We mark sports grounds and set out road lines for councils, and we walk every line by hand today. We want a battery-driven, satellite-guided robot that drives itself and paints the lines.

1. We need 150 a year.
2. It paints lines with clean edges from 50 mm (courts) to 150 mm (roads) wide, at 1 m/s and within 20 mm of plan.
3. It carries 10 L of water-borne paint, up to 14 kg. One fill marks at least 600 m.
4. It works an 8 h shift on one charge, standing a fifth of the time for refills. Our chargers are 48 V.
5. It climbs 20 degree turf banks, full or empty, and marks on slopes up to 10 degrees. It stays put on a 20 degree bank when power fails.
6. One stop button ends driving and painting without relying on software, and releasing it restarts nothing. One person can push the robot with a flat battery.
7. It passes a 900 mm gate ready to work. With the painting gear off, it is under 600 mm wide for the van. It is at most 750 mm long, and 600 mm high without the receiver.
8. It weighs at most 40 kg without paint and receiver. Two people lift it, and the tail takes a 500 N pull.
9. It carries our receiver, which stands on a pole 150 mm long and 30 mm across. The pole's foot has a 1/4-20 UNC socket 14 mm deep. Together they weigh 1 kg.
10. It works outdoors in dry weather. A 2.5 mm probe must not reach the electrics.
11. The painting gear survives a hand leaning on it with 200 N, and 100 N from a stone or kerb on its lowest parts.
12. Parts and assembly cost at most 4,500 euros a robot, and tooling at most 20,000 euros in all.

## Design

**Keeping the nose down on a bank**

The bank sets the layout. With 38 kg of robot, 1 kg of receiver and 14 kg of paint, 20 degrees pulls back with 53 × 9.81 × sin 20 = 178 N. Turf adds some 49 N and a gentle start 8 N. On a 246 mm wheel that is 235 × 0.123 = 29 N m in all.

Four driven wheels would climb well, but they scrub turf when the robot turns on the spot, and they need two more motors. I take two driven wheels, 465 mm apart, and one swivel caster. The drive torque then tries to lift the nose, so the paint has to stand ahead of the axle. With the can above the axle, the nose would lift at 27 N m or less on the bank, before the robot climbs. I put the can in a well between axle and caster, centred 240 mm ahead, with the battery below it. Full, the nose should then hold to about 49 N m.

Empty is the tight case. By estimate the climb asks 21.3 N m and the nose lifts at 26.5, of which the nose handle and the painting unit's skid give 2.8. The computer caps the torque at nine tenths of the lifting value, 23.8. If the nose rises all the same, a tube hoop under the tail lands after 26 degrees. The same hoop is the tail's handle.

Each driven wheel has a bought 48 V, 400 W hub motor with a 5:1 planetary gear, rated at 15 N m with a 35 N m peak. The painting gear shifts weight to the right, so I expect 17 N m on that wheel on a full climb. That is an eighth over its rating for the length of a bank. Whether the motor's heat allows it stays open until its maker gives a short-time rating, and if that falls short, a stronger motor is needed. Each motor has a spring brake of 16 N m. Together they give 32 N m against the 22 N m that a full robot asks on the bank. A hand lever on each brake frees the wheels for pushing.

**Putting paint on the line**

A nozzle behind the tail would swing sideways with every heading error: 250 mm behind the axle, one degree moves the line 4.4 mm. I place the nozzle beside the robot, 389 mm from the centreline and 2 mm from the axle's line. There a heading error moves the paint along the line and hardly across it. The inner edge of a 150 mm line is also 56 mm outside the right wheel, so the wheel doesn't run in wet paint.

One 80 degree fan nozzle covers all widths by its height: 25 / tan 40 + 4 = 34 mm above the ground for 50 mm, and 93 mm for 150 mm. Its tip travels from 34 to 107 mm, which leaves 13 mm for teeth that sink into turf. Fan edges are soft, so two 118 mm discs roll on either side and mask them. Their arms slide on two rods to set the width.

The discs have to leave the ground for turns. A geared servo winds a cord on a drum: 1 N m at 10.75 mm gives 93 N, and about 1 kg of arms and discs asks some 20 N. A cord only pulls, so the discs rest by their own weight and ride over bumps.

A stone's 100 N on a disc's rim puts 100 × 59 = 5.9 N m on its axle. At 8 mm diameter that is 117 MPa. At 6 mm it would be 278 MPa, above the yield of 303 stainless. The same blow on the nozzle at its lowest setting bends the 8 mm stem to about 350 MPa at its flat, so the stem is hardened 420 stainless.

A 12 V diaphragm pump draws through a strainer and gives 1.2 L/min. The nozzle takes 0.8, and a bypass regulator spills the rest to the can. A three-way selector sends the paint to the nozzle or back to the can. With half a litre left under the dip tube, 9.5 / 0.8 is almost 12 minutes, or 710 m.

**Gear that comes off**

The painting gear makes the robot wide, so it is one unit. It hangs on two 6 mm dowels and is held by four M6 screws. One M12 plug and two push-in hoses are all that is left to part.

It stands on an outrigger of the same 25 × 25 × 3 mm steel tube as the frame. A 200 N hand at the far corner is 351 mm from the rail: 70 N m, or 43 MPa in the tube. The tube isn't the limit, the robot's balance is. Taken about the line from the right wheel's middle to the trailing caster, an empty robot starts to tip at about 170 N there, and at some 105 N on the hood's front outer corner. A wider track would help a little and cost van width, so I keep 465 mm.

A skid catches the robot instead. It stands under the front corner, because the outer disc's arm fills the room under the rear one. It is a steel strip, 50 mm wide and 5 mm thick, bent to a foot with a raised toe and welded under the side plate. The foot runs 50 mm over the ground, as high as the raised discs, so it clears bumps and wet paint. It lands after 9 degrees, and the robot would go over at some 25. From there a 200 N hand on the rear corner turns about wheel and skid with 200 × 0.20 = 40 N m, against 39 × 9.81 × 0.18 = 69 N m of weight. On the front corner the hand's lever is only 0.03 m. A stone's 100 N on the foot puts 100 × 0.181 = 18 N m on the strip, or 87 MPa.

**What 150 a year allows**

The tooling limit rules out injection moulds for a body this size. The shell, tail cover and hood are vacuum-formed ABS, trimmed on a router, with draft and generous corners. The frame is sawn tube with laser-cut pads, welded and powder coated. Trays and brackets are laser-cut, and most are bent. The toothed wheels are turned and milled from nylon billets, and their screws clamp through steel sleeves so that the nylon carries little of the preload. The small aluminium pieces are milled or turned. One disc arm serves both sides, because its set-screw hole passes through both edges.

**Power, leads and hoses**

Marking takes an estimated 95 W and standing 17 W, so the mean is 0.8 × 95 + 0.2 × 17 = 79 W. A 48 V, 15 Ah battery holds 720 Wh, and nine tenths of it last 8.2 h.

The driver, converter, contactor, board and computer share a box under the deck and the tail cover: an aluminium tray that also takes the driver's and the converter's heat, a steel bulkhead, and a bent ABS cover that lets the radios through. Leads enter by split grommets, and the paint hoses stay outside. The motor leads leave through the hollow shafts. Two clips hold the pressure hose where it passes the right wheel.

The stop button's contact feeds the contactor's coil and a self-holding relay. Pressing it cuts the drive, lift, pump and valve and closes the brakes, with no software involved.

**Order of work**

The frame comes first, then motors, caster, electrics and battery. The shell drops over them and is screwed down through the well, and its charging lead unplugs so that it can come off again. The tail cover slides in from behind and is the service hatch. Its screws are reached through the holes in the wheels. The painting unit is built on the bench and hung on last.

**Against the brief**

Two changes, the caster's brake given below under holding and the larger battery that it needs, are still to be worked out, and the model that follows has neither. They hold up the release, because without the brake the robot can slide onto someone.

- Line width: met, 50 to 150 mm. Clean edges and the 20 mm accuracy: to be tested.
- Speed of 1 m/s: met, 78 rpm at the wheel, where the motor's 400 W at 15 N m mean 255 rpm.
- Paint: met, 10 L and 14 kg, with about 710 m a fill.
- Shift: 8.2 h by estimate, without the caster's brake and its mass. At a mean of 81 W instead of 79 only 8.0 h are left, so it is to be tested with the brake fitted. A magnet like the wheel brakes', held open with 3 W, would already make it about 82 W and 7.9 h, so a larger battery must be worked out along with it. 48 V: the battery's 13 cells are full at 13 × 4.2 = 54.6 V, and its socket takes 5 A. Whether the chargers suit both is still to be asked of the buyer.
- Climbing 20 degrees: to be tested on turf. Full, the torque is there, with the right wheel over its rating, which the motor's maker has still to allow. Empty, the margin is 2.5 N m. Each kilogram that the caster's brake and the larger battery add asks 29 / 53 = 0.55 N m more, so both cases must be worked out again with them.
- Marking at 10 degrees: to be tested. Downhill with a full can it asks a grip of about 0.35.
- Holding at 20 degrees: the brakes have the torque. Facing downhill with a full can, the wheels need a grip near 0.9, which turf may not give. I count that case as missed until a test shows otherwise. The caster wheel must get a spring brake too, worked through the middle of its swivel so that no lead winds up: with all three wheels held, the grip asked falls to tan 20 = 0.36, to be tested on turf with the fork at any angle. That costs money, some mass, some charge and a third hand release. Still to be worked out are its spring, which with some 290 N on the caster has to hold 290 × 0.36 × 0.0625 = 6.5 N m, and the magnet and the hand release, for which there are 57 mm between the caster's pad and the well.
- Stop and no restart: met by the circuit. Pushing by hand: met, some 38 N on level turf when empty and 52 N when full.
- Size: met. It is 781 mm wide ready to work and 521 mm with the gear off, 702 mm long with the nose handle, and just under 500 mm high.
- Mass: about 38 kg as drawn, which leaves 2 kg for the caster's brake and what the larger battery adds. To be weighed with both fitted.
- Lifting: the tail's 500 N pull is met, at about 60 MPa in the hoop when it points up. Straight back it is 500 × 0.097 / 2 = 24 N m on each leg, or 88 MPa, and the steel yields at 235. At the nose the caster's fork can swing and pinch a hand, so a fixed handle of the hoop's tube is welded under the rails. It passes below the shell, and its bar stands 44 mm ahead of the caster's swing. Of the empty robot's 373 N it takes some 127 N, or 49 MPa. The lift by two people is to be tested.
- Receiver: the 1/4-20 stud fits, and the pole lifts the receiver above can and hoses. Its hold on rough ground is to be tested.
- Probe: to be tested on the electrics' box. The deck has open holes, so this is no machine for rain. For dry weather, the heat in the closed box under a summer sun is still to be worked out.
- Knocks: the sums hold for the tubes, the disc axles, the stem and the skid. The hood and the rest of the gear are to be tested. On either outer corner of the hood a 200 N lean still tips an empty robot by 9 degrees, onto the skid, which by the sums above holds it there. That is to be tested with a lean on either corner, on soft turf too.
- Volume: every process suits 150 a year.
- Cost: not costed. Parts and assembly must be priced against the 4,500 euros, and the forming tools and jigs against the 20,000, before release. The formed covers, laser-cut steel, two driven wheels and shared arm serve it.

design.py (build123d, millimetres) builds the pieces and their assembly, and ends with product, the parts list, where each made piece names the folder of its shop programs. Its other words: bodies: what moves as one, the first standing still; joins: how the copies of a body hold; joints: a tree, each at 0 in the pose drawn; holds_by: the pair that keeps a setting, or hand, or load; stops: copies that meet at the end of a range; couples: gears, screws, belts and cables; rolls: how it runs on the floor; cables: drawn only; order: each copy with the way it comes from, and how far; show: about six seconds of the product at work; along: threaded on before the wire is fixed; slings: cloth or cord fast to two bodies; in_place: wound, tied or threaded where it sits; carries: the load of its use; yearly: how many are made in a year; spec: the ratings, loads, sizes and flows of such a product; drives: what moves each axis; tools: tool points with their payload. Part 1 of 4:

FILE: design.py
"""GNSS line marking robot: two hub motors, a caster, a 10 L can and a removable side spray unit."""

import math
from bisect import bisect
from functools import cache
from itertools import accumulate

from build123d import *


# x points to the caster, the spray unit is at -y, the origin is on the floor under the middle of the drive axle.
WHEELBASE, TRACK = 400, 465

# Drive wheels
WHEEL_D, WHEEL_W, RIM_D, BEVEL_R, BEVEL = 246, 50, 220, 104, 3
TEETH, TOOTH_TIP, TOOTH_ROOT, ROW_GAP = 18, 10, 14, 2
TOOTH_FILLET = 3.2  # round roots
HOLES, HOLE_CIRCLE, HOLE_LONG, HOLE_WIDE = 10, 171, 29, 24
BOLT_CIRCLE, SPOT_D, SPOT_DEPTH = 68, 16, 1.5
WHEEL_HOLE, WHEEL_SLEEVE = 12, (11.9, 8.5, WHEEL_W / 2 - SPOT_DEPTH - 0.1)  # the screws clamp through steel sleeves
WHEEL_TURN = {1: 7.7, -1: 2.3}
AXLE_Z = WHEEL_D / 2

# Geared hub motors with brakes, and their clamp blocks
MOTOR_D, MOTOR_W, RECESS_PLAY, SHAFT_D, SHAFT_BORE, SHAFT_FLAT = 130, 75, 0.4, 20, 11, 8.5
BLOCK_L, BLOCK_W, BLOCK_R, BLOCK_UNDER, BLOCK_Y, BLOCK_SLIT = 64, 70, 3, 23, 112.5, 2
BLOCK_BOLTS = [(x, y) for x in (-22, 22) for y in (-26.5, 26.5)]
BLOCK_PINS, DOWEL, POST_DOWEL = [(0, y) for _, y in BLOCK_BOLTS[:2]], (6, 16), (4, 12)
COLLAR_R, RELEASE_L, RELEASE_T, RELEASE_TURN, RELEASE_LUG = 12.5, 95, 4, 35, 30  # each brake's hand release turns on the shaft's collar

# Caster
CASTER_D, TYRE_W, CASTER_RIM, FORK_GAP, FORK_T = 125, 36, 88, 46, 3
TRAIL, CASTER_BOLTS = 30, [(x, y) for x in (-40, 40) for y in (-33, 33)]
SWIVEL_X = WHEELBASE - TRAIL

# Welded frame
TUBE, TUBE_WALL, TUBE_R, FRAME_Z, RAIL_Y, RAIL_X = 25, 3, 3.5, 155, 112.5, (-140, 315)
OUTRIGGER_X, OUTRIGGER_Y, BATTERY_X = 159, (-189, -50), 215
CROSS_X = (RAIL_X[0] + TUBE / 2, OUTRIGGER_X, RAIL_X[1] - TUBE / 2)
PAD_T, RIVET_NUT = 8, (7, 12, 7)  # an M5 rivet nut's hole, length and thread
FRAME_TOP, TUBE_Z, PAD_Z = FRAME_Z + TUBE, FRAME_Z + TUBE / 2, FRAME_Z - PAD_T
SHEET, BEND_R = 3, 3
TRAY_X, TRAY_BOLT_X, TRAY_TOP = (RAIL_X[0], 60), (-112, 47), FRAME_TOP + SHEET
CAN_TRAY_X, CAN_TRAY_BOLT_X = (100, RAIL_X[1]), (120, 280)
WELL_BOLTS = [(x, y) for x in (130, 295) for y in (-45, 45)]
BATTERY, BATTERY_Z, CRADLE_T, CRADLE_LEG, CRADLE_BOLT = (78, 176, 124), 82, 2, 70, 22  # the cradle stays 22 from the trailing caster
HOOP_D, HOOP_WALL, HOOP_R, HOOP_HALF, HOOP_Z = 16, 2, 32, 65, 58
NOSE_X, NOSE_Z = (CROSS_X[2], 515), 92  # the nose handle, from its feet to its bar

# The box of the electrics: tray, bulkhead and bay cover
WEB_X, SHELF_Z, SHELF_REAR, WEB_HALF, PORT_Y, PORT_Z = 27, 307, -28, 128, 100, 212
PORT_WAYS = {"motor": (0, -5, 7), "brake": (6.5, -3, 2.5), "outer": (4, 4, 6), "inner": (-4, 4, 5)}  # the leads in a port: outboard, up and diameter
SHELF_PORTS, SHELF_PORT_D = {"receiver": (-11, 44), "power": (-11, -40)}, 10
BAY_T, BAY_GAP, BAY_SLOPE, BAY_LIP, BAY_SKIRT, BAY_BOLT_Y = 2, 0.3, 38, 8, 1.5, 70

# Shell: x, half width at the foot, crown, height of the shoulder, fullness of the shoulder
SHELL_WALL, SKIRT_Z, NOSE_SKIRT_Z, SKIRT_STEP, SHELL_REAR, REAR_R, DRAFT = 3, 63, 106, (296, 305), -90, 2000, 1.5
SHELL_ROWS = [(-125, 172, 333, 72, 2.7), (0, 172, 333, 72, 2.7), (66, 168, 327, 71, 2.9), (135, 161, 321, 68, 3.0), (200, 153, 313, 62, 3.1),
              (264, 145, 304, 57, 3.2), (330, 135, 293, 52, 3.2), (380, 126, 285, 50, 3.1), (414, 118, 280, 50, 3.0), (438, 106, 275, 50, 2.9),
              (452, 87, 267, 50, 2.8), (461, 62, 255, 48, 2.6), (465, 40, 238, 44, 2.4), (466, 20, 214, 36, 2.2)]
ARCH_R, ARCH_Z, FLARE, FLARE_WIDTH = 150, 127, 12, 27
WELL_X, WELL_W, WELL_Z, WELL_R, WELL_DRAFT = (69, 413), 186, 215, 28, 2
WELL_HOLE, WELL_FLANGE, WELL_SPIGOT = 11.5, (30, 1.5), (10, SHELL_WALL - 0.1)
DRAIN_AT, DRAIN_D = (88, 0), 8  # between the electrics and the battery
NOTCH_X, NOTCH_Z = 226, 196
STOP_AT, FUSE_AT, MOUNT_AT, HOSE_AT, LEAD_AT = (3, -110), (0, 112), (3, 0), (-75, 66), (-72, 44)
DECK_HOLES = {STOP_AT: 52, FUSE_AT: 26, MOUNT_AT: 28, HOSE_AT: 16, LEAD_AT: 12}  # 2.5 or more round all that stands on the frame
CHARGE_Z, CHARGE_HOLE, POWER_Z, POWER_HOLE, POWER_LEAN = 137, 16.5, 313, 12.5, 11

# Tail cover, in rows like the shell
TAIL_WALL, TAIL_Z, TAIL_FRONT, TAIL_LIP, TAIL_LIP_R, TAIL_SIDE_Z = 3, 162, 140, -86, 8, (296, 270)
TAIL_ROWS = [(-179, 56, 168, 12, 2.6), (-174, 94, 186, 22, 2.8), (-165, 112, 222, 34, 3.0), (-154, 124, 246, 42, 3.0), (-141, 135, 271, 52, 2.9),
             (-130, 137, 291, 62, 2.7), (-123, 138, 305, 74, 2.4), (-118, 138, 323, 89, 2.1), (-108, 139, 327, 79, 2.2), (-90, 139, 327, 54, 2.8),
             (-40, 139, 327, 50, 3.0), (160, 139, 316, 50, 3.0)]
TAIL_NOTCH, TAIL_BOLT_X, TAIL_BOLT_Z, SPACER_D = (86, 128, 180), (-72, 72), 171, 12  # a key reaches the screws through the wheels' holes

# Can, in rows like the shell, and its cap
CAN_ROWS = [(78, 60, 424, 18, 2.4), (81, 74, 437, 22, 2.5), (89, 85, 446, 24, 2.6), (103, 89, 449, 24, 3.2), (190, 89, 449, 26, 3.2), (200, 89, 451, 32, 3.0),
            (214, 89, 462, 50, 2.3), (232, 89, 465, 56, 2.2), (245, 89, 460, 54, 2.2), (255, 89, 443, 42, 2.3), (262, 89, 423, 30, 2.5), (272, 89, 415, 26, 2.6),
            (316, 89, 415, 26, 2.6), (327, 89, 423, 30, 2.5), (337, 89, 444, 44, 2.2), (350, 89, 458, 56, 2.1), (368, 89, 460, 58, 2.1), (385, 87, 451, 50, 2.2),
            (397, 78, 436, 38, 2.3), (403, 60, 420, 26, 2.4)]
CAN_WALL, CAN_PANEL, HANDLE_Z = 2, (200, 270), (441, 461)
CAN_WAIST_Z, CAN_WAIST = 316, [(0, -1.5), (13, 7), (21, 0.5), (42, -6)]  # the corners of its section: distance from the rib's middle, and depth
NECK_X, NECK_D, CAP_D, CAP_Z = 141, 88, 99, (452, 472)
SUCTION_AT, RETURN_AT = (133, -12), (159, -2)
DIP_TUBE, ELBOW_THREAD, BARB_L = (10, 8), 12, 18

# Receiver mount
BASE_D, BASE_Z, SPIGOT_D, MOUNT_D, MOUNT_H, PIN_D, PIN_LOCK = 48, (336, 341), 22, 38, 23, 11, 17

# Side unit
BRACKET_T, BRACKET_Y, BRACKET_Z = 8, OUTRIGGER_Y[0] - PAD_T, (89, 246)
BRACKET_REAR = WHEEL_D / 2 + 5  # passes the wheel's teeth on its way off the dowels
BRACKET_BOLTS, SIDE_SOCKET_Z = [(OUTRIGGER_X + x, z) for x in (-22, 22) for z in (97, 165)], 185
BRACKET_PINS, PIN_SLIP = [(OUTRIGGER_X + x, 131) for x in (-20, 20)], 0.1  # the side unit hangs on two dowels
HOOD_X, HOOD_Y, HOOD_Z, HOOD_WALL, HOOD_R, HOOD_EDGE = (-29, 199), (-497, -274), (197, 251), 2.5, 13, 8
HOOD_NOTCH, NOTCH_R = (126, 183, 236), 5
PLATE_Z, PLATE_T, ARM_X, ARM_END = 233, 5, 143, -368
BOSS_D, BOSS_BORE, BOSSES = 16, 5, [(-6, -296), (176, -296), (-6, -476), (176, -398)]
BOSS_H = HOOD_Z[1] - HOOD_WALL - PLATE_Z - PLATE_T
SKID_X, SKID_Y, SKID_Z, SKID_T, SKID_SOLE, SKID_TOE, SKID_R = 186, (-470, -420), 50, 5, 34, 14, 10  # as high as the raised discs
SELECTOR_X, SELECTOR_Z, SELECTOR_HOLE, KNOB_AT, KNOB_LEAN, EAR_DROP = 140, 225, 14.8, (213, -228, 241), 20, 17
SELECTOR_W = 30

# Disc arms: distances along an arm count from its pivot
LINE_Y, LINE_W, LINE_RANGE = -389, 90, (50, 150)
PIVOT_X, PIVOT_Z, ARM_L, ARM_DROOP, CROSS_S = 95, 133, 114, 12, 34
ARM_W, ARM_T, ARM_BOSS_D, ARM_BOSS_T, LEVER_T = 20, 8, 28, 18, 16
ROD_D, ROD_PLAY, DISC_D, DISC_T, DISC_GAP = 10, 0.04, 118, 3, 3
BEARING, BEARING_PRESS, BEARING_GAP = (8, 19, 6), 0.02, 4  # two 698-2RS, held apart by spacers
RACE_D, BEARING_STACK = (11.5, 12.1), 2 * BEARING[2] + BEARING_GAP
POST_W, POST_T, POST_R, POST_FOOT, POST_BOLT, BUSH_D, BUSH_L, COLLAR = 28, 9, 8, 13, 8, 12, 5, 2
ARM_OFF = DISC_T + DISC_GAP + BEARING_STACK - ARM_BOSS_T / 2  # from a disc's inner face to the middle of its arm
ARM_REACH = LINE_RANGE[1] / 2 + ARM_OFF + ARM_T / 2
POST_GAP = ARM_REACH + COLLAR
DIP = 12  # how far the discs follow a hollow in the ground
LOWERED, LOWEST = (math.degrees(math.asin((PIVOT_Z - DISC_D / 2 + dip) / ARM_L)) - ARM_DROOP for dip in (0, DIP))

# Disc lift: a geared servo winds the cord
DRUM_D, CORD_D, SERVO_Z, SERVO_BOLTS = 20, 1.5, 208, [(x, z) for x in (-14.5, 34.5) for z in (-5, 5)]
CORD_X = PIVOT_X - CROSS_S * math.cos(math.radians(ARM_DROOP)) - ARM_W / 2 - CORD_D / 2
CORD_R = (DRUM_D + CORD_D) / 2
CORD_SIDE = 5  # the cord comes down on the lever's outer side, beside the lever's screw
CORD_Y = LINE_Y - CORD_SIDE
SERVO_X, SERVO_Y = CORD_X + CORD_R, CORD_Y + 15
SERVO_FEET = [(x, 30) for x in (-5, 25)]

# Spray head
STEM_X, STEM_D, STEM_FLAT, STEM_Z, NOZZLE_X = 20, 8, 2.5, (134, 236), 2
# the fan's angle, and how far above the ground it meets the discs; the tip sets from 34 to 107 high, which leaves 13 for teeth sunk in turf
FAN, FAN_MEETS, NOZZLE_RANGE = 80, 4, (-8, 65)
CLAMP, CLAMP_Z, CLAMP_BOLT, THUMB_Z = (16, 24), 158, 8, 163
CLAMP_AHEAD = 1  # the clamp's middle lies ahead of the stem, so that the valve passes behind it at the top of its travel
HEAD_Z, HEAD_BOLT, HEAD_BOLT_Z, SOLENOID_Z = (118, 148), 7.5, 139.5, (126, 153)
COIL_Z = 14  # above the valve's lower face

# Pump and electrics
HOSE_D, HOSE_BORE, SUCTION_BORE, PORT_DEPTH = 8, 5, 6, 12
PUMP_X, PUMP_Z, PUMP_PORT_Y, PUMP_ELBOW, PUMP_FEET = 47, 140, 46, 24, [(x, y) for x in (-80, -20) for y in (-36, 36)]
HOSE_WAY, HOSE_WAY_D = (PUMP_X, PUMP_PORT_Y), 14  # through the tray and the bulkhead's foot, ahead of the box
DRIVER_AT, DRIVER_FEET = (-58, 0), [(x, y) for x in (-71, 71) for y in (-30, 30)]
CONVERTER_AT, CONVERTER_FEET = (-66, -95), [(-38, 0), (38, 0)]
CONTACTOR_AT, CONTACTOR_FEET = (-42, 92), [(-25, 0), (25, 0)]
COMPUTER_AT, COMPUTER_FEET = (61, 260), [(0, -32), (0, 32)]
BRANCH_FUSE_AT, PRECHARGE_FUSE_AT, FUSE_HOLE = (-102, 88), (-84, 62), 16.4
CLIP_T, CLIP_W, CABLE_CLIP, HOSE_CLIP = 2, 10, (4.5, 10, 4.4, 4), (HOSE_D, 13, 6.5, 5)  # bore, reach, height and screw of the P-clips
CLIPS_AT = [(55, -300), (-6, -362)]  # the second clip lets the valve's lead down between the discs
RAIL_CLIP_X, PLATE_CLIP_AT = 90, (132, 118)
COUPLER_AT, COUPLER_MOUTH = (392, 36), (-14, 18, 5)
BOARD, BOARD_CORNER, BOARD_HOLE, BOARD_AT, STANDOFF_L = (108, 70, 1.6), 2, 3.2, (-35, 259), 10
BOARD_HOLES = [*((x, y) for x in (-49, 49) for y in (-13, 30)), (-4, -13)]
BOARD_PLUGS = {name: (x, -29) for name, x in (("computer", -46), ("precharge", -33), ("driver", -21), ("brakes", -10), ("stop", 2), ("supply", 15), ("pump", 27), ("side", 43))}
COVER_HALF, COVER_Y, COVER_T, COVER_POST = 56, (-18, 37), 1.5, 20
LAMP_AT, PIPE_D, PIPE_HOLE = (38, 29), 3, 2.9

PITCH = {3: 0.5, 4: 0.7, 5: 0.8, 6: 1.0, 8: 1.25, 10: 1.5}
CLEAR = {3: 3.4, 4: 4.5, 5: 5.5, 6: 6.6, 8: 9, 10: 11}
LOW, HIGH = (Align.CENTER, Align.CENTER, Align.MIN), (Align.CENTER, Align.CENTER, Align.MAX)
UP, DOWN, FORE, AFT, LEFT, RIGHT = (0, 0, 1), (0, 0, -1), (1, 0, 0), (-1, 0, 0), (0, 1, 0), (0, -1, 0)
SIDES, CUT = (1, -1), Mode.SUBTRACT
POWER_OUT, CHARGE_OUT = Vector(AFT).rotate(Axis.Y, POWER_LEAN), Vector(FORE).rotate(Axis.Y, -DRAFT)


# ---------------------------------------------------------------- helpers

def at(point, z_dir=UP, x_dir=None):
    return Plane(origin=point, x_dir=x_dir, z_dir=z_dir).location


def spot(place, *point):
    return (place * Pos(*point)).position


def outward(place, sign=1):
    return tuple((spot(place, 0, 0, sign) - place.position))


def turned(*profile):
    """A solid of revolution about z, from (radius, z) corners."""
    return Solid.revolve(Face(Wire.make_polygon([(r, 0, z) for r, z in profile])), 360, Axis.Z)


def rod(d, start, end):
    way = Vector(end) - Vector(start)
    return Solid.make_cylinder(d / 2, way.length, Plane(start, z_dir=way))


def slab(x, y, z):
    return Solid.make_box(x[1] - x[0], y[1] - y[0], z[1] - z[0], Plane((x[0], y[0], z[0])))


def hexagon(flats, z0, z1):
    corners = [Vector(flats / math.sqrt(3), 0, z0).rotate(Axis.Z, 60 * k) for k in range(6)]
    return Solid.extrude(Face(Wire.make_polygon(corners)), (0, 0, z1 - z0))


def tapped(d, depth):
    """A blind tapped hole, down from z = 0, drilled three pitches deeper than its thread."""
    core, end = (d - PITCH[d]) / 2, -depth - 3 * PITCH[d]
    return turned((0, 0), (d / 2, 0), (d / 2, -depth), (core, -depth), (core, end), (0, end - core * 0.6))


def dowel_hole(d, depth):
    """A blind reamed hole, down from z = 0, that ends in the drill's point."""
    return turned((0, 0), (d / 2, 0), (d / 2, -depth), (0, -depth - 0.3 * d))


def folded(points, thick, radius):
    """The section of a bent sheet, along the corners of its middle line."""
    with BuildSketch() as section:
        with BuildLine():
            FilletPolyline(*points, radius=radius + thick / 2)
        trace(line_width=thick)
    return section.sketch


def smooth(rows, steps, count):
    """Rows at even steps, on curves through the given ones that never overshoot them."""
    rates = [[(v - u) / h for u, v in zip(a, b)] for a, b, h in zip(rows, rows[1:], steps)]
    slopes = [rates[0], *([2 * p * q / (p + q) if p * q > 0 else 0 for p, q in zip(a, b)] for a, b in zip(rates, rates[1:])), rates[-1]]
    run, out = [0, *accumulate(steps)], []
    for i in range(count):
        s = run[-1] * i / (count - 1)
        k = min(bisect(run, s), len(steps)) - 1
        t, h = (s - run[k]) / steps[k], steps[k]
        out.append([(1 + 2 * t) * (1 - t) ** 2 * a + t * (1 - t) ** 2 * h * p + t * t * (3 - 2 * t) * b + t * t * (t - 1) * h * q
                    for a, b, p, q in zip(rows[k], rows[k + 1], slopes[k], slopes[k + 1])])
    return out


def arch(half, foot, top, shoulder, power, draft=DRAFT, count=11):
    """(y, z) from one foot over the crown to the other: drafted sides and full shoulders."""
    knee, lean = top - shoulder, math.tan(math.radians(draft))
    turns = [k * math.pi / 400 for k in range(201)]
    rise = [shoulder * math.sin(t) ** (2 / power) for t in turns]
    fine = [Vector((half - lean * (knee + r - foot)) * max(math.cos(t), 0) ** (2 / power), knee + r) for t, r in zip(turns, rise)]
    run = [0, *accumulate((b - a).length for a, b in zip(fine, fine[1:]))]
    spots = [(bisect(run, s := run[-1] * k / count) - 1, s) for k in range(count)]
    curve = [fine[i] + (fine[i + 1] - fine[i]) * ((s - run[i]) / (run[i + 1] - run[i])) for i, s in spots]
    ease = 1 - min(run[-1] / (knee - foot), 1)
    heights = [(knee - foot) * (t + ease * t * (1 - t)) for t in (k / count for k in range(count))]
    side = [(half - lean * h, foot + h) for h in heights] + [(p.X, p.Y) for p in curve]
    return side + [(0, top)] + [(-y, z) for y, z in side[::-1]]


def skin(grid, wall=0.0):
    """A solid lofted through rows of points, or the room that lies one wall inside it."""
    if wall:
        def inward(i, j):
            along = grid[i][min(j + 1, len(grid[i]) - 1)] - grid[i][max(j - 1, 0)]
            across = grid[min(i + 1, len(grid) - 1)][j] - grid[max(i - 1, 0)][j]
            way = across.cross(along).normalized() * wall
            return Vector(way.X, way.Y, 0) if j in (0, len(grid[i]) - 1) else way

        grid = [[p + inward(i, j) for j, p in enumerate(row)] for i, row in enumerate(grid)]
        for k in (0, -1):
            row = grid[k]
            normal = (row[-1] - row[0]).cross(row[len(row) // 2] - row[0]).normalized()
            grid[k] = [p - normal * (p - row[0]).dot(normal) for p in row]
    return Solid.make_loft([Wire([Edge.make_spline(row, parameters=list(range(len(row)))), Edge.make_line(row[-1], row[0])]) for row in grid])


def sector(radius, start, end):
    """A sharp wedge about the origin between two angles, which reaches past the radius."""
    return Polygon((0, 0), *(Vector(2 * radius, 0).rotate(Axis.Z, a) for a in (start, end)), align=None, mode=Mode.PRIVATE)


def hit(shape, start, way):
    """Where a line first meets a shape, and the outward normal there."""
    return min(shape.find_intersection_points(Axis(start, way)), key=lambda found: (found[0] - Vector(start)).dot(Vector(way)))


def seat(shape, place, radius, pick):
    """The height along a place's z at which a ring comes to bear on a curved face."""
    way = spot(place, 0, 0, 1) - place.position
    ring = [spot(place, radius * math.cos(k * math.pi / 4), radius * math.sin(k * math.pi / 4), 20) for k in range(8)]
    return pick((hit(shape, p, -way)[0] - place.position).dot(way) for p in ring)


# ---------------------------------------------------------------- shell, tail cover, hood

def flare(x, z):
    """How far the bead round the wheel arch stands out of the side."""
    gap = math.hypot(max(x, 0), max(z - ARCH_Z, 0)) - ARCH_R
    t = min(max((FLARE_WIDTH - gap) / FLARE_WIDTH, 0), 1)
    return FLARE * t * t * (3 - 2 * t)


@cache
def shell_skin(inset):
    steps = [math.dist(a[:2], b[:2]) for a, b in zip(SHELL_ROWS, SHELL_ROWS[1:])]
    foot, lean = SKIRT_Z - 15, math.tan(math.radians(DRAFT))
    nose = lambda x: max(x - SKIRT_STEP[0], 0) / (SHELL_ROWS[-1][0] - SKIRT_STEP[0])
    return skin([[Vector(x - lean * (z - foot) * nose(x), y * (1 + flare(x, z) / half), z) for y, z in arch(half, foot, top, shoulder, power, count=17)]
                 for x, half, top, shoulder, power in smooth(SHELL_ROWS, steps, 88)], inset)


def well(grow):
    with BuildPart() as pocket:
        with BuildSketch(Plane.XY.offset(WELL_Z - grow)):
            with Locations((sum(WELL_X) / 2, 0)):
                RectangleRounded(WELL_X[1] - WELL_X[0] + 2 * grow, WELL_W + 2 * grow, WELL_R + grow)
        extrude(amount=140, taper=-WELL_DRAFT)
        fillet(pocket.edges().group_by(Axis.Z)[0], 6 + grow)
    return pocket.part


@cache
def shell_form(inset):
    """The shell's outside (0), or the side that lies on the forming tool (SHELL_WALL)."""
    body, pocket = shell_skin(inset), well(inset)
    with BuildPart() as form:
        add(body)
        add(pocket, mode=CUT)
        fillet([e for e in form.edges(Select.NEW) if e.center().Z > WELL_Z + 20], SHELL_WALL + 3 - inset)
    return form.part


def shell_side(notched=False):
    """The shell's outline from the side; the right skirt is notched for the outrigger."""
    top = ARCH_Z + ARCH_R
    with BuildSketch() as side:
        with BuildLine():
            Polyline((0, top), (SHELL_REAR - 15, top), (SHELL_REAR - 15, 345), (490, 345), (490, NOSE_SKIRT_Z), (SKIRT_STEP[1], NOSE_SKIRT_Z),
                     (SKIRT_STEP[0], SKIRT_Z), (ARCH_R, SKIRT_Z), (ARCH_R, ARCH_Z))
            RadiusArc((ARCH_R, ARCH_Z), (0, top), -ARCH_R)
        make_face()
        corner = lambda x, z: side.vertices().sort_by_distance((x, z, 0))[0]
        if notched:
            with Locations((NOTCH_X, NOTCH_Z)):
                RectangleRounded(NOTCH_X, NOTCH_Z, 14, align=Align.MAX, mode=CUT)
        fillet(corner(SKIRT_STEP[1], NOSE_SKIRT_Z), 16)
        fillet(corner(SKIRT_STEP[0], SKIRT_Z), 8)
        fillet(corner(NOTCH_X if notched else ARCH_R, SKIRT_Z), 8 if notched else 4)
    return side.sketch


@cache
def charge_place():
    return at(hit(shell_skin(0), (600, 0, CHARGE_Z), AFT)[0], CHARGE_OUT, LEFT)


def make_shell():
    outside, inside, socket = shell_form(0), shell_form(SHELL_WALL), charge_place()
    left, right = Plane.XZ * shell_side(), Plane.XZ * shell_side(True)
    with BuildPart() as shell:
        extrude(left, 200, dir=LEFT)
        extrude(right, 200, dir=RIGHT)
        add(slab((20, ARCH_R + 20), (-112, 112), (WELL_Z - 10, 320)))  # the well hangs inside the arches
        add(outside, mode=Mode.INTERSECT)
        add(inside, mode=CUT)
        with Locations((SHELL_REAR - REAR_R, 0, 300)):
            Cylinder(REAR_R, 100, rotation=(0, 0, 180), mode=CUT)
        add([*(rod(d, (x, y, 290), (x, y, 350)) for (x, y), d in DECK_HOLES.items()),
             *(rod(WELL_HOLE, (x, y, WELL_Z - 5), (x, y, WELL_Z + 1)) for x, y in WELL_BOLTS), rod(DRAIN_D, (*DRAIN_AT, WELL_Z - 5), (*DRAIN_AT, WELL_Z + 1)),
             rod(CHARGE_HOLE, socket.position - (8, 0, 0), socket.position + (8, 0, 0))], mode=CUT)
    return shell.part


def make_well_washer():
    """Its spigot takes the screw's preload down to the can tray, and its flange spreads a pull on the shell"""
    (flange, high), (spigot, deep) = WELL_FLANGE, WELL_SPIGOT
    with BuildPart() as washer:
        add(turned((0, -deep), (spigot / 2 - 0.3, -deep), (spigot / 2, 0.3 - deep), (spigot / 2, 0), (flange / 2, 0), (flange / 2, high), (0, high)))
        Hole(CLEAR[5] / 2)
    return washer.part


@cache
def tail_form(inset):
    steps = [math.dist(a[:3], b[:3]) for a, b in zip(TAIL_ROWS, TAIL_ROWS[1:])]
    return skin([[Vector(x, y, z) for y, z in arch(half, TAIL_Z - 22, top, shoulder, power)] for x, half, top, shoulder, power in smooth(TAIL_ROWS, steps, 64)], inset)


def tail_side():
    rear, front, top = TAIL_NOTCH
    with BuildSketch() as side:
        Polygon((-200, TAIL_Z), (rear, TAIL_Z), (rear, top), (front, top), (front, TAIL_Z), (TAIL_FRONT, TAIL_Z), (TAIL_FRONT, TAIL_SIDE_Z[1]),
                (TAIL_LIP, TAIL_SIDE_Z[0]), (TAIL_LIP, 345), (-200, 345), align=None)
        fillet([v for v in side.vertices() if v.Y == top], NOTCH_R)
        fillet([v for v in side.vertices() if v.Y == TAIL_SIDE_Z[0]], TAIL_LIP_R)
    return side.sketch


@cache
def power_place():
    return at(hit(tail_form(0), (-300, 0, POWER_Z), FORE)[0], POWER_OUT, LEFT)


def make_tail_cover():
    outside, inside, button, side = tail_form(0), tail_form(TAIL_WALL), power_place(), Plane.XZ * tail_side()
    with BuildPart() as tail:
        extrude(side, 200, both=True)
        add(outside, mode=Mode.INTERSECT)
        add(inside, mode=CUT)
        add([*(rod(CLEAR[6], (x, -150, TAIL_BOLT_Z), (x, 150, TAIL_BOLT_Z)) for x in TAIL_BOLT_X), rod(POWER_HOLE, spot(button, 0, 0, 5), spot(button, 0, 0, -7))], mode=CUT)
    return tail.part


def hood_form(inset, below=0):
    grow = below * math.tan(math.radians(DRAFT)) - inset
    with BuildPart() as form:
        with BuildSketch(Plane.XY.offset(HOOD_Z[0] - below)):
            with Locations((sum(HOOD_X) / 2, sum(HOOD_Y) / 2)):
                RectangleRounded(HOOD_X[1] - HOOD_X[0] + 2 * grow, HOOD_Y[1] - HOOD_Y[0] + 2 * grow, HOOD_R + grow)
        extrude(amount=HOOD_Z[1] - HOOD_Z[0] - inset + below, taper=DRAFT)
        fillet(form.edges().group_by(Axis.Z)[-1], HOOD_EDGE - inset)
    return form.part


def hood_notch():
    rear, front, top = HOOD_NOTCH
    return Pos((rear + front) / 2, top - 30) * RectangleRounded(front - rear, 60, NOTCH_R)


# the selector stands square on the hood's outer wall: z points out of the hood, x forward
SELECTOR = Pos(SELECTOR_X, HOOD_Y[0] + (SELECTOR_Z - HOOD_Z[0]) * math.tan(math.radians(DRAFT)), SELECTOR_Z) * Rot(90 - DRAFT, 0, 0)


def make_hood():
    outside, inside, notch = hood_form(0), hood_form(HOOD_WALL, 1), Plane.XZ.offset(-HOOD_Y[1]) * hood_notch()
    with BuildPart() as hood:
        add(outside)
        add(inside, mode=CUT)
        extrude(notch, 6, both=True, mode=CUT)
        add(rod(SELECTOR_HOLE, SELECTOR.position + (0, 6, 0), SELECTOR.position - (0, 6, 0)), mode=CUT)
    return hood.part


def make_hood_boss():
    with BuildPart() as boss:
        Cylinder(BOSS_D / 2, BOSS_H, align=LOW)
        Hole(BOSS_BORE / 2)  # takes an M4 heat-set insert
    return boss.part


def make_tail_spacer():
    with BuildPart() as spacer:
        Cylinder(SPACER_D / 2, tail_gap(), align=LOW)
        Hole(CLEAR[5] / 2)
    return spacer.part


@cache
def tail_gap():
    """From the rail's outer face to the inside of the tail cover."""
    return round(seat(tail_form(TAIL_WALL), at((TAIL_BOLT_X[0], RAIL_Y + TUBE / 2, TAIL_BOLT_Z), LEFT), SPACER_D / 2, min), 1)


# ---------------------------------------------------------------- drive

def tooth_row(start):
    tip, root = WHEEL_D / 2 + 1, RIM_D / 2 - 1
    with BuildSketch() as row:
        Circle(RIM_D / 2)
        with PolarLocations(0, TEETH, start):
            Polygon((root, -TOOTH_ROOT / 2), (tip, -TOOTH_TIP / 2), (tip, TOOTH_TIP / 2), (root, TOOTH_ROOT / 2), align=None)
        fillet([v for v in row.vertices() if math.hypot(v.X, v.Y) < RIM_D / 2 + 0.1], TOOTH_FILLET)
    return row.sketch


def wheel_blank():
    """The turned plate: z points outboard, the motor lies in the recess in its back."""
    half, tip, recess = WHEEL_W / 2, WHEEL_D / 2, (MOTOR_D + RECESS_PLAY) / 2
    return turned((0, 0), (recess, 0), (recess, 1 - half), (recess + 1, -half), (BEVEL_R, -half), (tip, BEVEL - half), (tip, half - BEVEL), (BEVEL_R, half), (0, half))


def make_drive_wheel():
    outer, inner, air = tooth_row(180 / TEETH), tooth_row(0), Circle(WHEEL_D)
    gaps = [extrude(Pos(0, 0, -s * ROW_GAP / 2) * (air - row), WHEEL_W, dir=(0, 0, s)) for s, row in zip(SIDES, (outer, inner))]
    with BuildPart() as wheel:
        add(wheel_blank())
        for gap in gaps:
            add(gap, mode=CUT, clean=False)
        with BuildSketch():
            with PolarLocations(HOLE_CIRCLE / 2, HOLES):
                SlotOverall(HOLE_LONG, HOLE_WIDE)
        extrude(amount=WHEEL_W, both=True, mode=CUT)
        with Locations((0, 0, WHEEL_W / 2)), PolarLocations(BOLT_CIRCLE / 2, 4, 45):
            CounterBoreHole(WHEEL_HOLE / 2, SPOT_D / 2, SPOT_DEPTH)
    return wheel.part


def make_wheel_sleeve():
    outside, bore, length = WHEEL_SLEEVE
    with BuildPart() as sleeve:
        Cylinder(outside / 2, length, align=LOW)
        Hole(bore / 2)
    return sleeve.part


def make_motor_rotor():
    """Shell, ring gear and both covers of a geared hub motor; z = 0 is the face that takes the wheel."""
    r, w = MOTOR_D / 2, MOTOR_W
    with BuildPart() as rotor:
        add(turned((0, 0), (r - 1, 0), (r, -1), (r, 3 - w), (r - 3, -w), (28, -w), (24, -w - 4), (12.55, -w - 4), (12.55, 8 - w), (24, 8 - w), (24, 5 - w),
                   (r - 5, 5 - w), (r - 5, -28), (r - 9, -28), (r - 9, -17), (12.55, -17), (12.55, -5), (0, -5)))
        with PolarLocations(BOLT_CIRCLE / 2, 4, 45):
            Cylinder(4, 15, align=HIGH, mode=CUT)
        with Locations((0, 0, -w)), PolarLocations(r - 8, 8):
            Cylinder(3.5, 2, align=HIGH)
    return rotor.part


SHAFT_SHOULDER, SHAFT_END = BLOCK_Y + BLOCK_W / 2 - TRACK / 2, BLOCK_Y - BLOCK_W / 2 - 3 - TRACK / 2


RELEASE_Z = SHAFT_SHOULDER + 3


def make_motor_stator():
    """Fixed hollow shaft with, from inboard, the spring brake, the motor with its encoder, and the planet carrier."""
    w, swing = MOTOR_W, (RELEASE_TURN + RELEASE_LUG) / 2
    slot = Pos(0, 0, RELEASE_Z) * (sector(COLLAR_R, -swing, swing) - Circle(SHAFT_D / 2))
    with BuildPart() as stator:
        add(turned((SHAFT_BORE / 2, SHAFT_END), (SHAFT_D / 2 - 1, SHAFT_END), (SHAFT_D / 2, SHAFT_END + 1), (SHAFT_D / 2, SHAFT_SHOULDER), (COLLAR_R, SHAFT_SHOULDER), (COLLAR_R, 8.1 - w),
                   (20, 8.1 - w), (20, -66), (40, -66), (40, -53), (20, -53), (20, -52), (56, -52), (56, -29), (20, -29), (20, -27), (50, -27), (50, -19),
                   (20, -19), (20, -17.1), (12.5, -17.1), (12.5, -6), (0, -6), (0, -45), (SHAFT_BORE / 2, -45)))
        add(slab((SHAFT_FLAT, 15), (-10, 10), (SHAFT_END - 1, SHAFT_SHOULDER - 15)), mode=CUT)
        extrude(slot, RELEASE_T / 2 + 0.03, both=True, mode=CUT)
    return stator.part


def make_release_lever():
    """Pressed down, it lifts the brake's armature by a ball ramp, which has a detent at each end and is left out"""
    middle = 90 - RELEASE_TURN / 2
    lug = sector(COLLAR_R, middle - RELEASE_LUG / 2, middle + RELEASE_LUG / 2) - Circle(SHAFT_D / 2 + 0.03)
    bore = Circle(COLLAR_R + 0.03) - lug
    with BuildPart() as lever:
        with BuildSketch():
            Circle(COLLAR_R + 7)
            with Locations((RELEASE_L / 2, 0)):
                Rectangle(RELEASE_L, 12)
            add(bore, mode=CUT)
        extrude(amount=RELEASE_T / 2, both=True)
        with Locations((RELEASE_L, 0)):
            Sphere(9)
    return lever.part


BLOCK_PIN_DEPTH, BLOCK_SLOT_L, BLOCK_SLOT_PLAY = DOWEL[1] - PAD_T + 1.5, DOWEL[0] + 2, 0.03


def make_axle_block():
    """A slit clamp for the motor's 20 mm shaft; two dowels set the wheel's toe, one in a hole and one in a slot that points at it"""
    top = PAD_Z - AXLE_Z
    with BuildPart() as block:
        with BuildSketch(Plane.XY.offset(-BLOCK_UNDER)):
            RectangleRounded(BLOCK_L, BLOCK_W, BLOCK_R)
            with Locations(BLOCK_BOLTS):
                Circle(CLEAR[8] / 2, mode=CUT)
        extrude(amount=BLOCK_UNDER + top)
        Cylinder(SHAFT_D / 2, BLOCK_W, rotation=(90, 0, 0), mode=CUT)
        chamfer(block.edges().filter_by(GeomType.CIRCLE).filter_by(lambda e: abs(e.radius - SHAFT_D / 2) < 0.01).sort_by(Axis.Y)[-1], 0.5)
        add(slab((0, BLOCK_L), (-BLOCK_W, BLOCK_W), (-BLOCK_SLIT / 2, BLOCK_SLIT / 2)), mode=CUT)
        Cylinder(4, BLOCK_UNDER, align=HIGH, mode=CUT)  # M8 set screw on the shaft's flat
        with Locations((*BLOCK_PINS[0], top)):
            add(dowel_hole(DOWEL[0], BLOCK_PIN_DEPTH), mode=CUT)
        with BuildSketch(Plane.XY.offset(top)), Locations(BLOCK_PINS[1]):
            SlotOverall(BLOCK_SLOT_L, DOWEL[0] + BLOCK_SLOT_PLAY, rotation=90)
        extrude(amount=-BLOCK_PIN_DEPTH, mode=CUT)
    return block.part


def make_caster_plate():
    with BuildPart() as plate:
        with BuildSketch():
            RectangleRounded(104, 90, 10)
            with Locations(CASTER_BOLTS):
                Circle(CLEAR[8] / 2, mode=CUT)
        extrude(amount=-4)
        add(turned((0, -4), (36, -4), (36, -7), (33, -9.9), (8, -9.9), (8, -17.1), (24, -17.1), (22, -19.5), (0, -19.5)))  # races and king pin
    return plate.part


def make_caster_fork():
    """z = 0 is the top of the plate; the axle lies a trail ahead of the swivel."""
    axle, half = CASTER_D / 2 - PAD_Z, FORK_GAP / 2
    with BuildPart() as fork:
        with BuildSketch(Plane.XZ):
            with BuildLine():
                FilletPolyline((-28, -13), (TRAIL - 24, axle - 16), (TRAIL + 19, axle - 16), (TRAIL + 21, axle + 28), (28, -13), radius=[0, 9, 9, 30, 0], close=True)
            make_face()
            with Locations((TRAIL, axle)):
                Circle(5.1, mode=CUT)
        extrude(amount=half + FORK_T, both=True)
        Box(200, FORK_GAP, 300, mode=CUT)
        add(turned((8.05, -10), (35, -10), (38, -13), (38, -17), (8.05, -17)))
    return fork.part


def make_caster_tyre():
    with BuildPart() as tyre:
        Cylinder(CASTER_D / 2, TYRE_W)
        fillet(tyre.edges().filter_by(GeomType.CIRCLE), 10)
        Hole(CASTER_RIM / 2)
    return tyre.part


def make_caster_hub():
    r, w, hub = CASTER_RIM / 2, TYRE_W / 2, FORK_GAP / 2 - 0.3
    half = [(7.05, hub), (16, hub), (17, w - 3), (r - 10, w - 3), (r - 10, w - 7), (r - 8, w - 7), (r - 7, w), (r, w)]
    with BuildPart() as centre:
        add(turned(*half, *((x, -z) for x, z in half[::-1])))
    return centre.part


def make_caster_sleeve():
    with BuildPart() as sleeve:
        Cylinder(7, FORK_GAP)
        Hole(5.1)
    return sleeve.part


# ---------------------------------------------------------------- frame and trays

def square_tube(length):
    """Along x, about its middle."""
    with BuildPart() as tube:
        with BuildSketch(Plane.YZ):
            RectangleRounded(TUBE, TUBE, TUBE_R)
            RectangleRounded(TUBE - 2 * TUBE_WALL, TUBE - 2 * TUBE_WALL, TUBE_R - TUBE_WALL, mode=CUT)
        extrude(amount=length / 2, both=True)
    return tube.part


def wall_holes(holes, d):
    """Holes through one wall of the square tube: (point on its outside, way in)."""
    return [rod(d, Vector(point) - Vector(way), Vector(point) + Vector(way) * (TUBE_WALL + 1)) for point, way in holes]


RAIL_L, RAIL_MID = RAIL_X[1] - RAIL_X[0], sum(RAIL_X) / 2
CROSS_L, OUTRIGGER_L, SIDE_ARM_L = 2 * RAIL_Y - TUBE, OUTRIGGER_Y[1] - OUTRIGGER_Y[0], BRACKET_Y - BRACKET_T - ARM_END
SIDE_ARM_MID = ARM_END + SIDE_ARM_L / 2
# both flanks are drilled, so that one rail serves left and right; the inner holes stay open, and the foremost one below vents the nose handle
RAIL_HOLES = [*(((x - RAIL_MID, 0, TUBE / 2), DOWN) for x in (*TRAY_BOLT_X, *CAN_TRAY_BOLT_X)),
              *(((x - RAIL_MID, 0, -TUBE / 2), UP) for x in (BATTERY_X + CRADLE_BOLT, BATTERY_X - CRADLE_BOLT, RAIL_CLIP_X, NOSE_X[0])),
              *(((x - RAIL_MID, s * TUBE / 2, TAIL_BOLT_Z - FRAME_Z - TUBE / 2), (0, -s, 0)) for x in TAIL_BOLT_X for s in SIDES)]
# the rear cross member takes the bay cover's nuts and vents the hoop; in the other two these holes stay open
CROSS_HOLES = [((HOOP_HALF, 0, -TUBE / 2), UP), *(((s * BAY_BOLT_Y, TUBE / 2, 0), RIGHT) for s in SIDES)]


def drilled_tube(length, holes=()):
    stock = square_tube(length)
    with BuildPart() as tube:
        add(stock)
        if holes:
            add(wall_holes(holes, RIVET_NUT[0]), mode=CUT)
    return tube.part


def make_rail():
    return drilled_tube(RAIL_L, RAIL_HOLES)


def make_cross_member():
    return drilled_tube(CROSS_L, CROSS_HOLES)


def make_tail_hoop():
    """The handle by which the tail is lifted. It runs 50 over the turf, and lands as a skid when the nose has risen 26 degrees"""
    with BuildPart() as hoop:
        with BuildLine(Plane.YZ) as path:
            FilletPolyline((-HOOP_HALF, FRAME_Z), (-HOOP_HALF, HOOP_Z), (HOOP_HALF, HOOP_Z), (HOOP_HALF, FRAME_Z), radius=HOOP_R)
        with BuildSketch(Plane.XY.offset(FRAME_Z)), Locations((0, -HOOP_HALF)):
            Circle(HOOP_D / 2)
            Circle(HOOP_D / 2 - HOOP_WALL, mode=CUT)
        sweep(path=path.wire())
    return hoop.part


def make_nose_handle():
    """The handle by which the nose is lifted. It passes under the shell and outside the caster's swing"""
    rear, front = NOSE_X
    with BuildPart() as handle:
        with BuildLine() as path:
            FilletPolyline((rear, -RAIL_Y, FRAME_Z), (rear, -RAIL_Y, NOSE_Z), (front, -RAIL_Y, NOSE_Z), (front, RAIL_Y, NOSE_Z), (rear, RAIL_Y, NOSE_Z), (rear, RAIL_Y, FRAME_Z), radius=HOOP_R)
        with BuildSketch(Plane.XY.offset(FRAME_Z)), Locations((rear, -RAIL_Y)):
            Circle(HOOP_D / 2)
            Circle(HOOP_D / 2 - HOOP_WALL, mode=CUT)
        sweep(path=path.wire())
    return handle.part


def make_outrigger():
    return drilled_tube(OUTRIGGER_L)


def make_side_arm():
    return drilled_tube(SIDE_ARM_L)


def flat_plate(x, y, thick, corner, *holes):
    """A laser-cut plate on z = 0; each group of holes is (diameter, centres)."""
    with BuildPart() as plate:
        with BuildSketch():
            with Locations((sum(x) / 2, sum(y) / 2)):
                RectangleRounded(x[1] - x[0], y[1] - y[0], corner)
            for d, centres in holes:
                with Locations(centres):
                    Circle(d / 2, mode=CUT)
        extrude(amount=thick)
    return plate.part


def shifted(origin, points):
    return [(origin[0] + x, origin[1] + y) for x, y in points]


def make_axle_pad():
    return flat_plate((-35, 35), (-39, 39), PAD_T, 4, (8, BLOCK_BOLTS), (DOWEL[0], BLOCK_PINS))


PAD_COUPLER = shifted((-SWIVEL_X, 0), [COUPLER_AT])


def make_caster_pad():
    return flat_plate((RAIL_X[1] - TUBE - 6 - SWIVEL_X, 54), (-50, 50), PAD_T, 6, (8, CASTER_BOLTS), (4, PAD_COUPLER))


def make_outrigger_plate():
    return flat_plate((OUTRIGGER_X - 34, OUTRIGGER_X + 34), (BRACKET_Z[0] - 1, SIDE_SOCKET_Z + 17), PAD_T, 4, (6, BRACKET_BOLTS), (DOWEL[0], BRACKET_PINS),
                      (16.5, [(OUTRIGGER_X, SIDE_SOCKET_Z)]), (5, [PLATE_CLIP_AT]))


PUMP_STUDS, DRIVER_STUDS = shifted((PUMP_X, 0), PUMP_FEET), shifted(DRIVER_AT, DRIVER_FEET)
UNIT_STUDS = shifted(CONVERTER_AT, CONVERTER_FEET) + shifted(CONTACTOR_AT, CONTACTOR_FEET)
TRAY_STUDS = PUMP_STUDS + DRIVER_STUDS + UNIT_STUDS


TRAY_HALF = RAIL_Y + TUBE / 2


def make_tray():
    """The floor of the electrics' box, and the heat sink of the driver and the converter."""
    return flat_plate(TRAY_X, (-TRAY_HALF, TRAY_HALF), SHEET, 3, (CLEAR[5], [(x, s * RAIL_Y) for x in TRAY_BOLT_X for s in SIDES]), (4, TRAY_STUDS), (HOSE_WAY_D, [HOSE_WAY]),
                      (FUSE_HOLE, [BRANCH_FUSE_AT, PRECHARGE_FUSE_AT]))


def hat(toe, leg, foot, top):
    """The corners of a hat section's middle line."""
    return [(-toe, foot), (-leg, foot), (-leg, top), (leg, top), (leg, foot), (toe, foot)]


CAN_TRAY_SECTION = hat(RAIL_Y + 10, RAIL_Y - 20, FRAME_TOP + SHEET / 2, WELL_Z - SHELL_WALL - SHEET / 2)
CAN_TRAY_WINDOWS, CAN_TRAY_UNDER = (50, [(175, 0), (255, 0)]), WELL_Z - SHELL_WALL - SHEET

def make_can_tray():
    """A hat section on the rails; the well's floor lies on it."""
    section, (window, centres) = folded(CAN_TRAY_SECTION, SHEET, BEND_R), CAN_TRAY_WINDOWS
    foot, top = CAN_TRAY_SECTION[0][1], CAN_TRAY_SECTION[2][1]
    with BuildPart() as tray:
        extrude(Plane.YZ.offset(CAN_TRAY_X[0]) * section, CAN_TRAY_X[1] - CAN_TRAY_X[0], dir=FORE)
        with Locations([(x, s * RAIL_Y, foot) for x in CAN_TRAY_BOLT_X for s in SIDES]):
            Hole(CLEAR[5] / 2, SHEET)
        with Locations([(x, y, top) for x, y in WELL_BOLTS]):
            Hole(RIVET_NUT[0] / 2, SHEET)
        with Locations([(x, y, top) for x, y in centres]):
            Hole(window / 2, SHEET)
    return tray.part


BULKHEAD_SECTION = [(TRAY_X[1], TRAY_TOP + SHEET / 2), (WEB_X + SHEET / 2, TRAY_TOP + SHEET / 2), (WEB_X + SHEET / 2, SHELF_Z - SHEET / 2), (SHELF_REAR, SHELF_Z - SHEET / 2)]
SHELF_HOLES, PORT_D, STANDOFF_D, CLINCH_D = {STOP_AT: 22.4, FUSE_AT: FUSE_HOLE, **dict.fromkeys(SHELF_PORTS.values(), SHELF_PORT_D)}, 26, 4.2, 8.7
WEB_PORTS = [(s * PORT_Y, PORT_Z) for s in SIDES]
STANDOFFS = shifted(BOARD_AT, [(-x, y) for x, y in BOARD_HOLES])  # the board faces the tail


def make_bulkhead():
    """Carries the control board and the computer; its shelf takes the stop button, the fuse and the receiver mount."""
    section, (web, foot), (_, shelf) = folded(BULKHEAD_SECTION, SHEET, BEND_R), *BULKHEAD_SECTION[1:3]
    with BuildPart() as bulkhead:
        extrude(Plane.XZ * section, WEB_HALF, both=True)
        with Locations([(TRAY_BOLT_X[1], s * RAIL_Y, foot) for s in SIDES]):
            Hole(CLEAR[5] / 2, SHEET)
        with Locations((*HOSE_WAY, foot)):
            Hole(HOSE_WAY_D / 2, SHEET)
        for (x, y), d in (*SHELF_HOLES.items(), (MOUNT_AT, CLINCH_D)):
            with Locations((x, y, shelf)):
                Hole(d / 2, SHEET)
        for centres, d in ((WEB_PORTS, PORT_D), (STANDOFFS, STANDOFF_D), (shifted(COMPUTER_AT, COMPUTER_FEET), 4)):
            add([rod(d, (web - SHEET, y, z), (web + SHEET, y, z)) for y, z in centres], mode=CUT)
    return bulkhead.part


BAY_TOP, BAY_REAR, BAY_SIDE, BAY_BEND = SHELF_Z - SHEET - BAY_T / 2, RAIL_X[0] - BAY_T / 2, TRAY_HALF + BAY_GAP + BAY_T / 2, 1.5 * BAY_T
ROOF_L = (SHELF_REAR - BAY_REAR) / math.cos(math.radians(BAY_SLOPE))
ROOF = Plane((SHELF_REAR, 0, BAY_TOP), FORE, UP).rotated((0, -BAY_SLOPE, 0))  # in the middle of the sheet, x up the slope
BAY_KNEE, ROOF_HALF, ROOF_SPAN = ROOF.from_local_coords((-ROOF_L, 0, 0)).Z, BAY_SIDE - BAY_BEND, (BAY_T - ROOF_L, -BAY_T)
BAY_SECTION = [(SHELF_REAR + BAY_LIP, BAY_TOP), (SHELF_REAR, BAY_TOP), (BAY_REAR, BAY_KNEE), (BAY_REAR, TAIL_Z)]
BAY_EAVES = [(-BAY_SIDE, -2 * BAY_BEND), (-BAY_SIDE, 0), (BAY_SIDE, 0), (BAY_SIDE, -2 * BAY_BEND)]
BAY_BACK_Z = (TAIL_Z, BAY_KNEE - BAY_BEND)


def bay_wall():
    """A side wall of the bay cover below its bend, in x and z."""
    rear, front, low, high = RAIL_X[0] + BAY_GAP, WEB_X - BAY_GAP, FRAME_TOP - BAY_SKIRT, SHELF_Z - SHEET - BAY_GAP
    with BuildSketch() as wall:
        with Locations((rear, low)):
            Rectangle(front - rear, high - low, align=Align.MIN)
        fillet(vertices().sort_by_distance((front, high, 0))[0], BEND_R)
        with Locations(Pos(SHELF_REAR, BAY_TOP) * Rot(0, 0, BAY_SLOPE) * Pos(0, -BAY_BEND)):
            Rectangle(4 * ROOF_L, ROOF_L, align=(Align.CENTER, Align.MIN), mode=CUT)
    return wall.sketch


def make_bay_cover():
    """Shuts the box to a 2.5 mm probe. Its lip lies under the shelf and its walls outside the tray, so that drips run off; plastic, for the computer's radios"""
    along, across, wall = Plane.XZ * folded(BAY_SECTION, BAY_T, BAY_T), folded(BAY_EAVES, BAY_T, BAY_T), bay_wall()
    eaves, walls = ROOF.location * Plane.YZ.offset(ROOF_SPAN[0]).location * across, [Plane.XZ.offset(s * BAY_SIDE) * wall for s in SIDES]
    with BuildPart() as cover:
        extrude(along, ROOF_HALF, both=True)
        extrude(eaves, ROOF_SPAN[1] - ROOF_SPAN[0], dir=ROOF.x_dir)
        for side in walls:
            extrude(side, BAY_T / 2, both=True)
        add(slab((RAIL_X[0] - BAY_T, RAIL_X[0]), (-TRAY_HALF, TRAY_HALF), BAY_BACK_Z))
        with Locations([at((BAY_REAR, s * BAY_BOLT_Y, TUBE_Z), AFT) for s in SIDES]):
            Hole(CLEAR[5] / 2, BAY_T)
    return cover.part


CRADLE_FLOOR, CRADLE_LIP, CRADLE_LIP_L = BATTERY_Z - CRADLE_T / 2, BATTERY[0] / 2 + 2 + CRADLE_T / 2, BATTERY[1] - 50
CRADLE_SECTION = hat(RAIL_Y + 9, BATTERY[1] / 2 + 2 + CRADLE_T / 2, FRAME_Z - CRADLE_T / 2, CRADLE_FLOOR)
CRADLE_LIPS = [(-CRADLE_LIP, CRADLE_FLOOR + 20), (-CRADLE_LIP, CRADLE_FLOOR), (CRADLE_LIP, CRADLE_FLOOR), (CRADLE_LIP, CRADLE_FLOOR + 20)]


def make_battery_cradle():
    """Hangs under the rails; two lips keep the battery from sliding."""
    sling, lips = folded(CRADLE_SECTION, CRADLE_T, CRADLE_T), folded(CRADLE_LIPS, CRADLE_T, CRADLE_T)
    with BuildPart() as cradle:
        extrude(Plane.YZ * sling, CRADLE_LEG / 2, both=True)
        extrude(Plane.XZ * lips, CRADLE_LIP_L / 2, both=True)
        with Locations([(k * CRADLE_BOLT, s * RAIL_Y, FRAME_Z - CRADLE_T / 2) for k in SIDES for s in SIDES]):
            Hole(CLEAR[5] / 2, CRADLE_T)
    return cradle.part


def make_battery_pad():
    with BuildPart() as pad:
        Box(25, 150, CAN_TRAY_UNDER - BATTERY_Z - BATTERY[2] + 1.2, align=HIGH)  # squeezed by 1.2
    return pad.part


# ---------------------------------------------------------------- receiver mount

def make_mount_base():
    low, high = BASE_Z[0] - SHELF_Z, BASE_Z[1] - SHELF_Z
    with BuildPart() as base:
        add(turned((0, 0), (SPIGOT_D / 2 - 0.5, 0), (SPIGOT_D / 2, 0.5), (SPIGOT_D / 2, low), (BASE_D / 2, low), (BASE_D / 2, high - 1), (BASE_D / 2 - 1, high), (0, high)))
        Hole(CLEAR[6] / 2)
    return base.part


MOUNT_FLOOR = 3


def make_mount_body():
    with BuildPart() as body:
        Cylinder(MOUNT_D / 2, MOUNT_H, align=LOW)
        chamfer(body.edges().group_by(Axis.Z)[-1], 1)
        with Locations((0, 0, MOUNT_H)):
            CounterBoreHole(CLEAR[6] / 2, PIN_D / 2, MOUNT_H - MOUNT_FLOOR)
        add(rod(4, (0, 0, PIN_LOCK), (-MOUNT_D, 0, PIN_LOCK)), mode=CUT)
    return body.part


PIN_SHANK, PIN_PLAY, PIN_COLLAR, STUD_D, STUD_L = 12, 0.06, (14, 2), 6.35, 13  # the stud is 1/4-20 UNC, for a receiver whose socket is 14 deep
STUD_RELIEF = (4.7, 2.5)  # lets the receiver screw down on the collar


def make_receiver_pin():
    r, (collar, high), stud, (neck, relief) = (PIN_D - PIN_PLAY) / 2, PIN_COLLAR, STUD_D / 2, STUD_RELIEF
    with BuildPart() as pin:
        add(turned((0, -PIN_SHANK), (r - 0.5, -PIN_SHANK), (r, 0.5 - PIN_SHANK), (r, 0), (collar / 2, 0), (collar / 2, high), (neck / 2, high), (neck / 2, high + relief),
                   (stud, high + relief), (stud, high + STUD_L - 0.8), (stud - 0.8, high + STUD_L), (0, high + STUD_L)))
    return pin.part


# ---------------------------------------------------------------- side unit

# the pressure regulator leans forward on its ear: z along its stem, z = 0 on top of the ear
FLOW_VALVE = Pos(KNOB_AT) * Rot(0, KNOB_LEAN, 0) * Pos(0, 0, -EAR_DROP)


def make_side_bracket():
    low, high = BRACKET_Z
    with BuildPart() as bracket:
        with BuildSketch():
            with BuildLine():
                FilletPolyline((BRACKET_REAR, low), (198, low), (198, 210), (224, 205), (228, 232), (205, high), (122, high), (105, high - 5), (105, high - 22), (BRACKET_REAR, high - 45),
                               radius=4, close=True)
            make_face()
            with Locations(BRACKET_BOLTS):
                Circle(CLEAR[6] / 2, mode=CUT)
            with Locations(BRACKET_PINS):
                Circle((DOWEL[0] + PIN_SLIP) / 2, mode=CUT)
            with Locations((OUTRIGGER_X, SIDE_SOCKET_Z)):
                Circle(11, mode=CUT)
        extrude(amount=BRACKET_T)
    return bracket.part


def make_valve_ear():
    return flat_plate((-13, 13), (-14, BRACKET_Y - BRACKET_T - KNOB_AT[1]), SHEET, 1, (12.4, [(0, 0)]))


POST_Y = [LINE_Y + s * (POST_GAP + POST_T / 2) for s in SIDES]
PLATE_BOLTS = {"post": [(PIVOT_X + s * POST_BOLT, y) for y in POST_Y for s in SIDES], "clamp": [(STEM_X, LINE_Y + s * CLAMP_BOLT) for s in SIDES],
               "servo": shifted((SERVO_X, SERVO_Y), SERVO_FEET)}
POST_PINS, STEM_WAY = [(PIVOT_X, y) for y in POST_Y], STEM_D + 1


def make_side_plate():
    """Welded on the side arm; carries the whole spray unit under the hood"""
    rear, front, outer, inner = HOOD_X[0] + 9, HOOD_X[1] - 9, HOOD_Y[0] + 4.2, HOOD_Y[1] - 7
    left, right, deep = SELECTOR_X - SELECTOR_W / 2 - 0.5, SELECTOR_X + SELECTOR_W / 2 + 0.5, outer + 68  # this slot keeps the selector from turning
    with BuildPart() as plate:
        with BuildSketch():
            with BuildLine():
                FilletPolyline((rear, outer), (left, outer), (left, deep), (right, deep), (right, outer), (front, outer), (front, inner), (rear, inner),
                               radius=[10, 3, 4, 4, 3, 10, 10, 10], close=True)
            make_face()
            with Locations([*BOSSES, *(p for group in PLATE_BOLTS.values() for p in group)]):
                Circle(CLEAR[4] / 2, mode=CUT)
            with Locations(POST_PINS):
                Circle(POST_DOWEL[0] / 2, mode=CUT)
            with Locations((STEM_X, LINE_Y)):
                Circle(STEM_WAY / 2, mode=CUT)
            with Locations(CLIPS_AT):
                Circle(2, mode=CUT)
            with Locations((22, -330), (55, -447)):
                Circle(20, mode=CUT)
        extrude(amount=PLATE_T)
    return plate.part


def make_skid():
    """Welded under the side plate; catches the robot when a hand leans on the hood"""
    sole, toe = SKID_Z + SKID_T / 2, SKID_X + SKID_SOLE
    section = folded([(SKID_X, PLATE_Z), (SKID_X, sole), (toe, sole), (toe + SKID_TOE, sole + SKID_TOE)], SKID_T, SKID_T)
    with BuildPart() as skid:
        extrude(Plane.XZ.offset(-SKID_Y[0]) * section, SKID_Y[1] - SKID_Y[0], dir=LEFT)
        fillet(skid.edges().group_by(Axis.X)[-2], SKID_R)  # the toe's corners
    return skid.part


POST_BORE, POST_THREAD, POST_PIN_DEPTH = BUSH_L + 1, 12, POST_DOWEL[1] - PLATE_T + 1


def make_post():
    """Origin on the pivot, in the face toward the arms; y up."""
    top = PLATE_Z - PIVOT_Z
    with BuildPart() as post:
        with BuildSketch():
            with Locations((0, top)):
                Rectangle(POST_W, top + POST_FOOT, align=(Align.CENTER, Align.MAX))
            fillet(vertices().group_by(Axis.Y)[0], POST_R)
        extrude(amount=-POST_T)
        Cylinder(BUSH_D / 2, POST_BORE, align=HIGH, mode=CUT)
        chamfer(post.edges(Select.LAST).filter_by(GeomType.CIRCLE).sort_by(Axis.Z)[-1], 0.3)
        with Locations([at((s * POST_BOLT, top, -POST_T / 2), LEFT) for s in SIDES]):
            add(tapped(4, POST_THREAD + 1), mode=CUT)
        with Locations(at((0, top, -POST_T / 2), LEFT)):
            add(dowel_hole(POST_DOWEL[0], POST_PIN_DEPTH), mode=CUT)  # keeps the pivot rod's end float
    return post.part


COLLAR_D, JOURNAL_D, BUSH_PRESS = 16, 8, 0.1
BUSH_BORE = JOURNAL_D + 2 * BUSH_PRESS  # closes by half of that play when the bush is pressed in
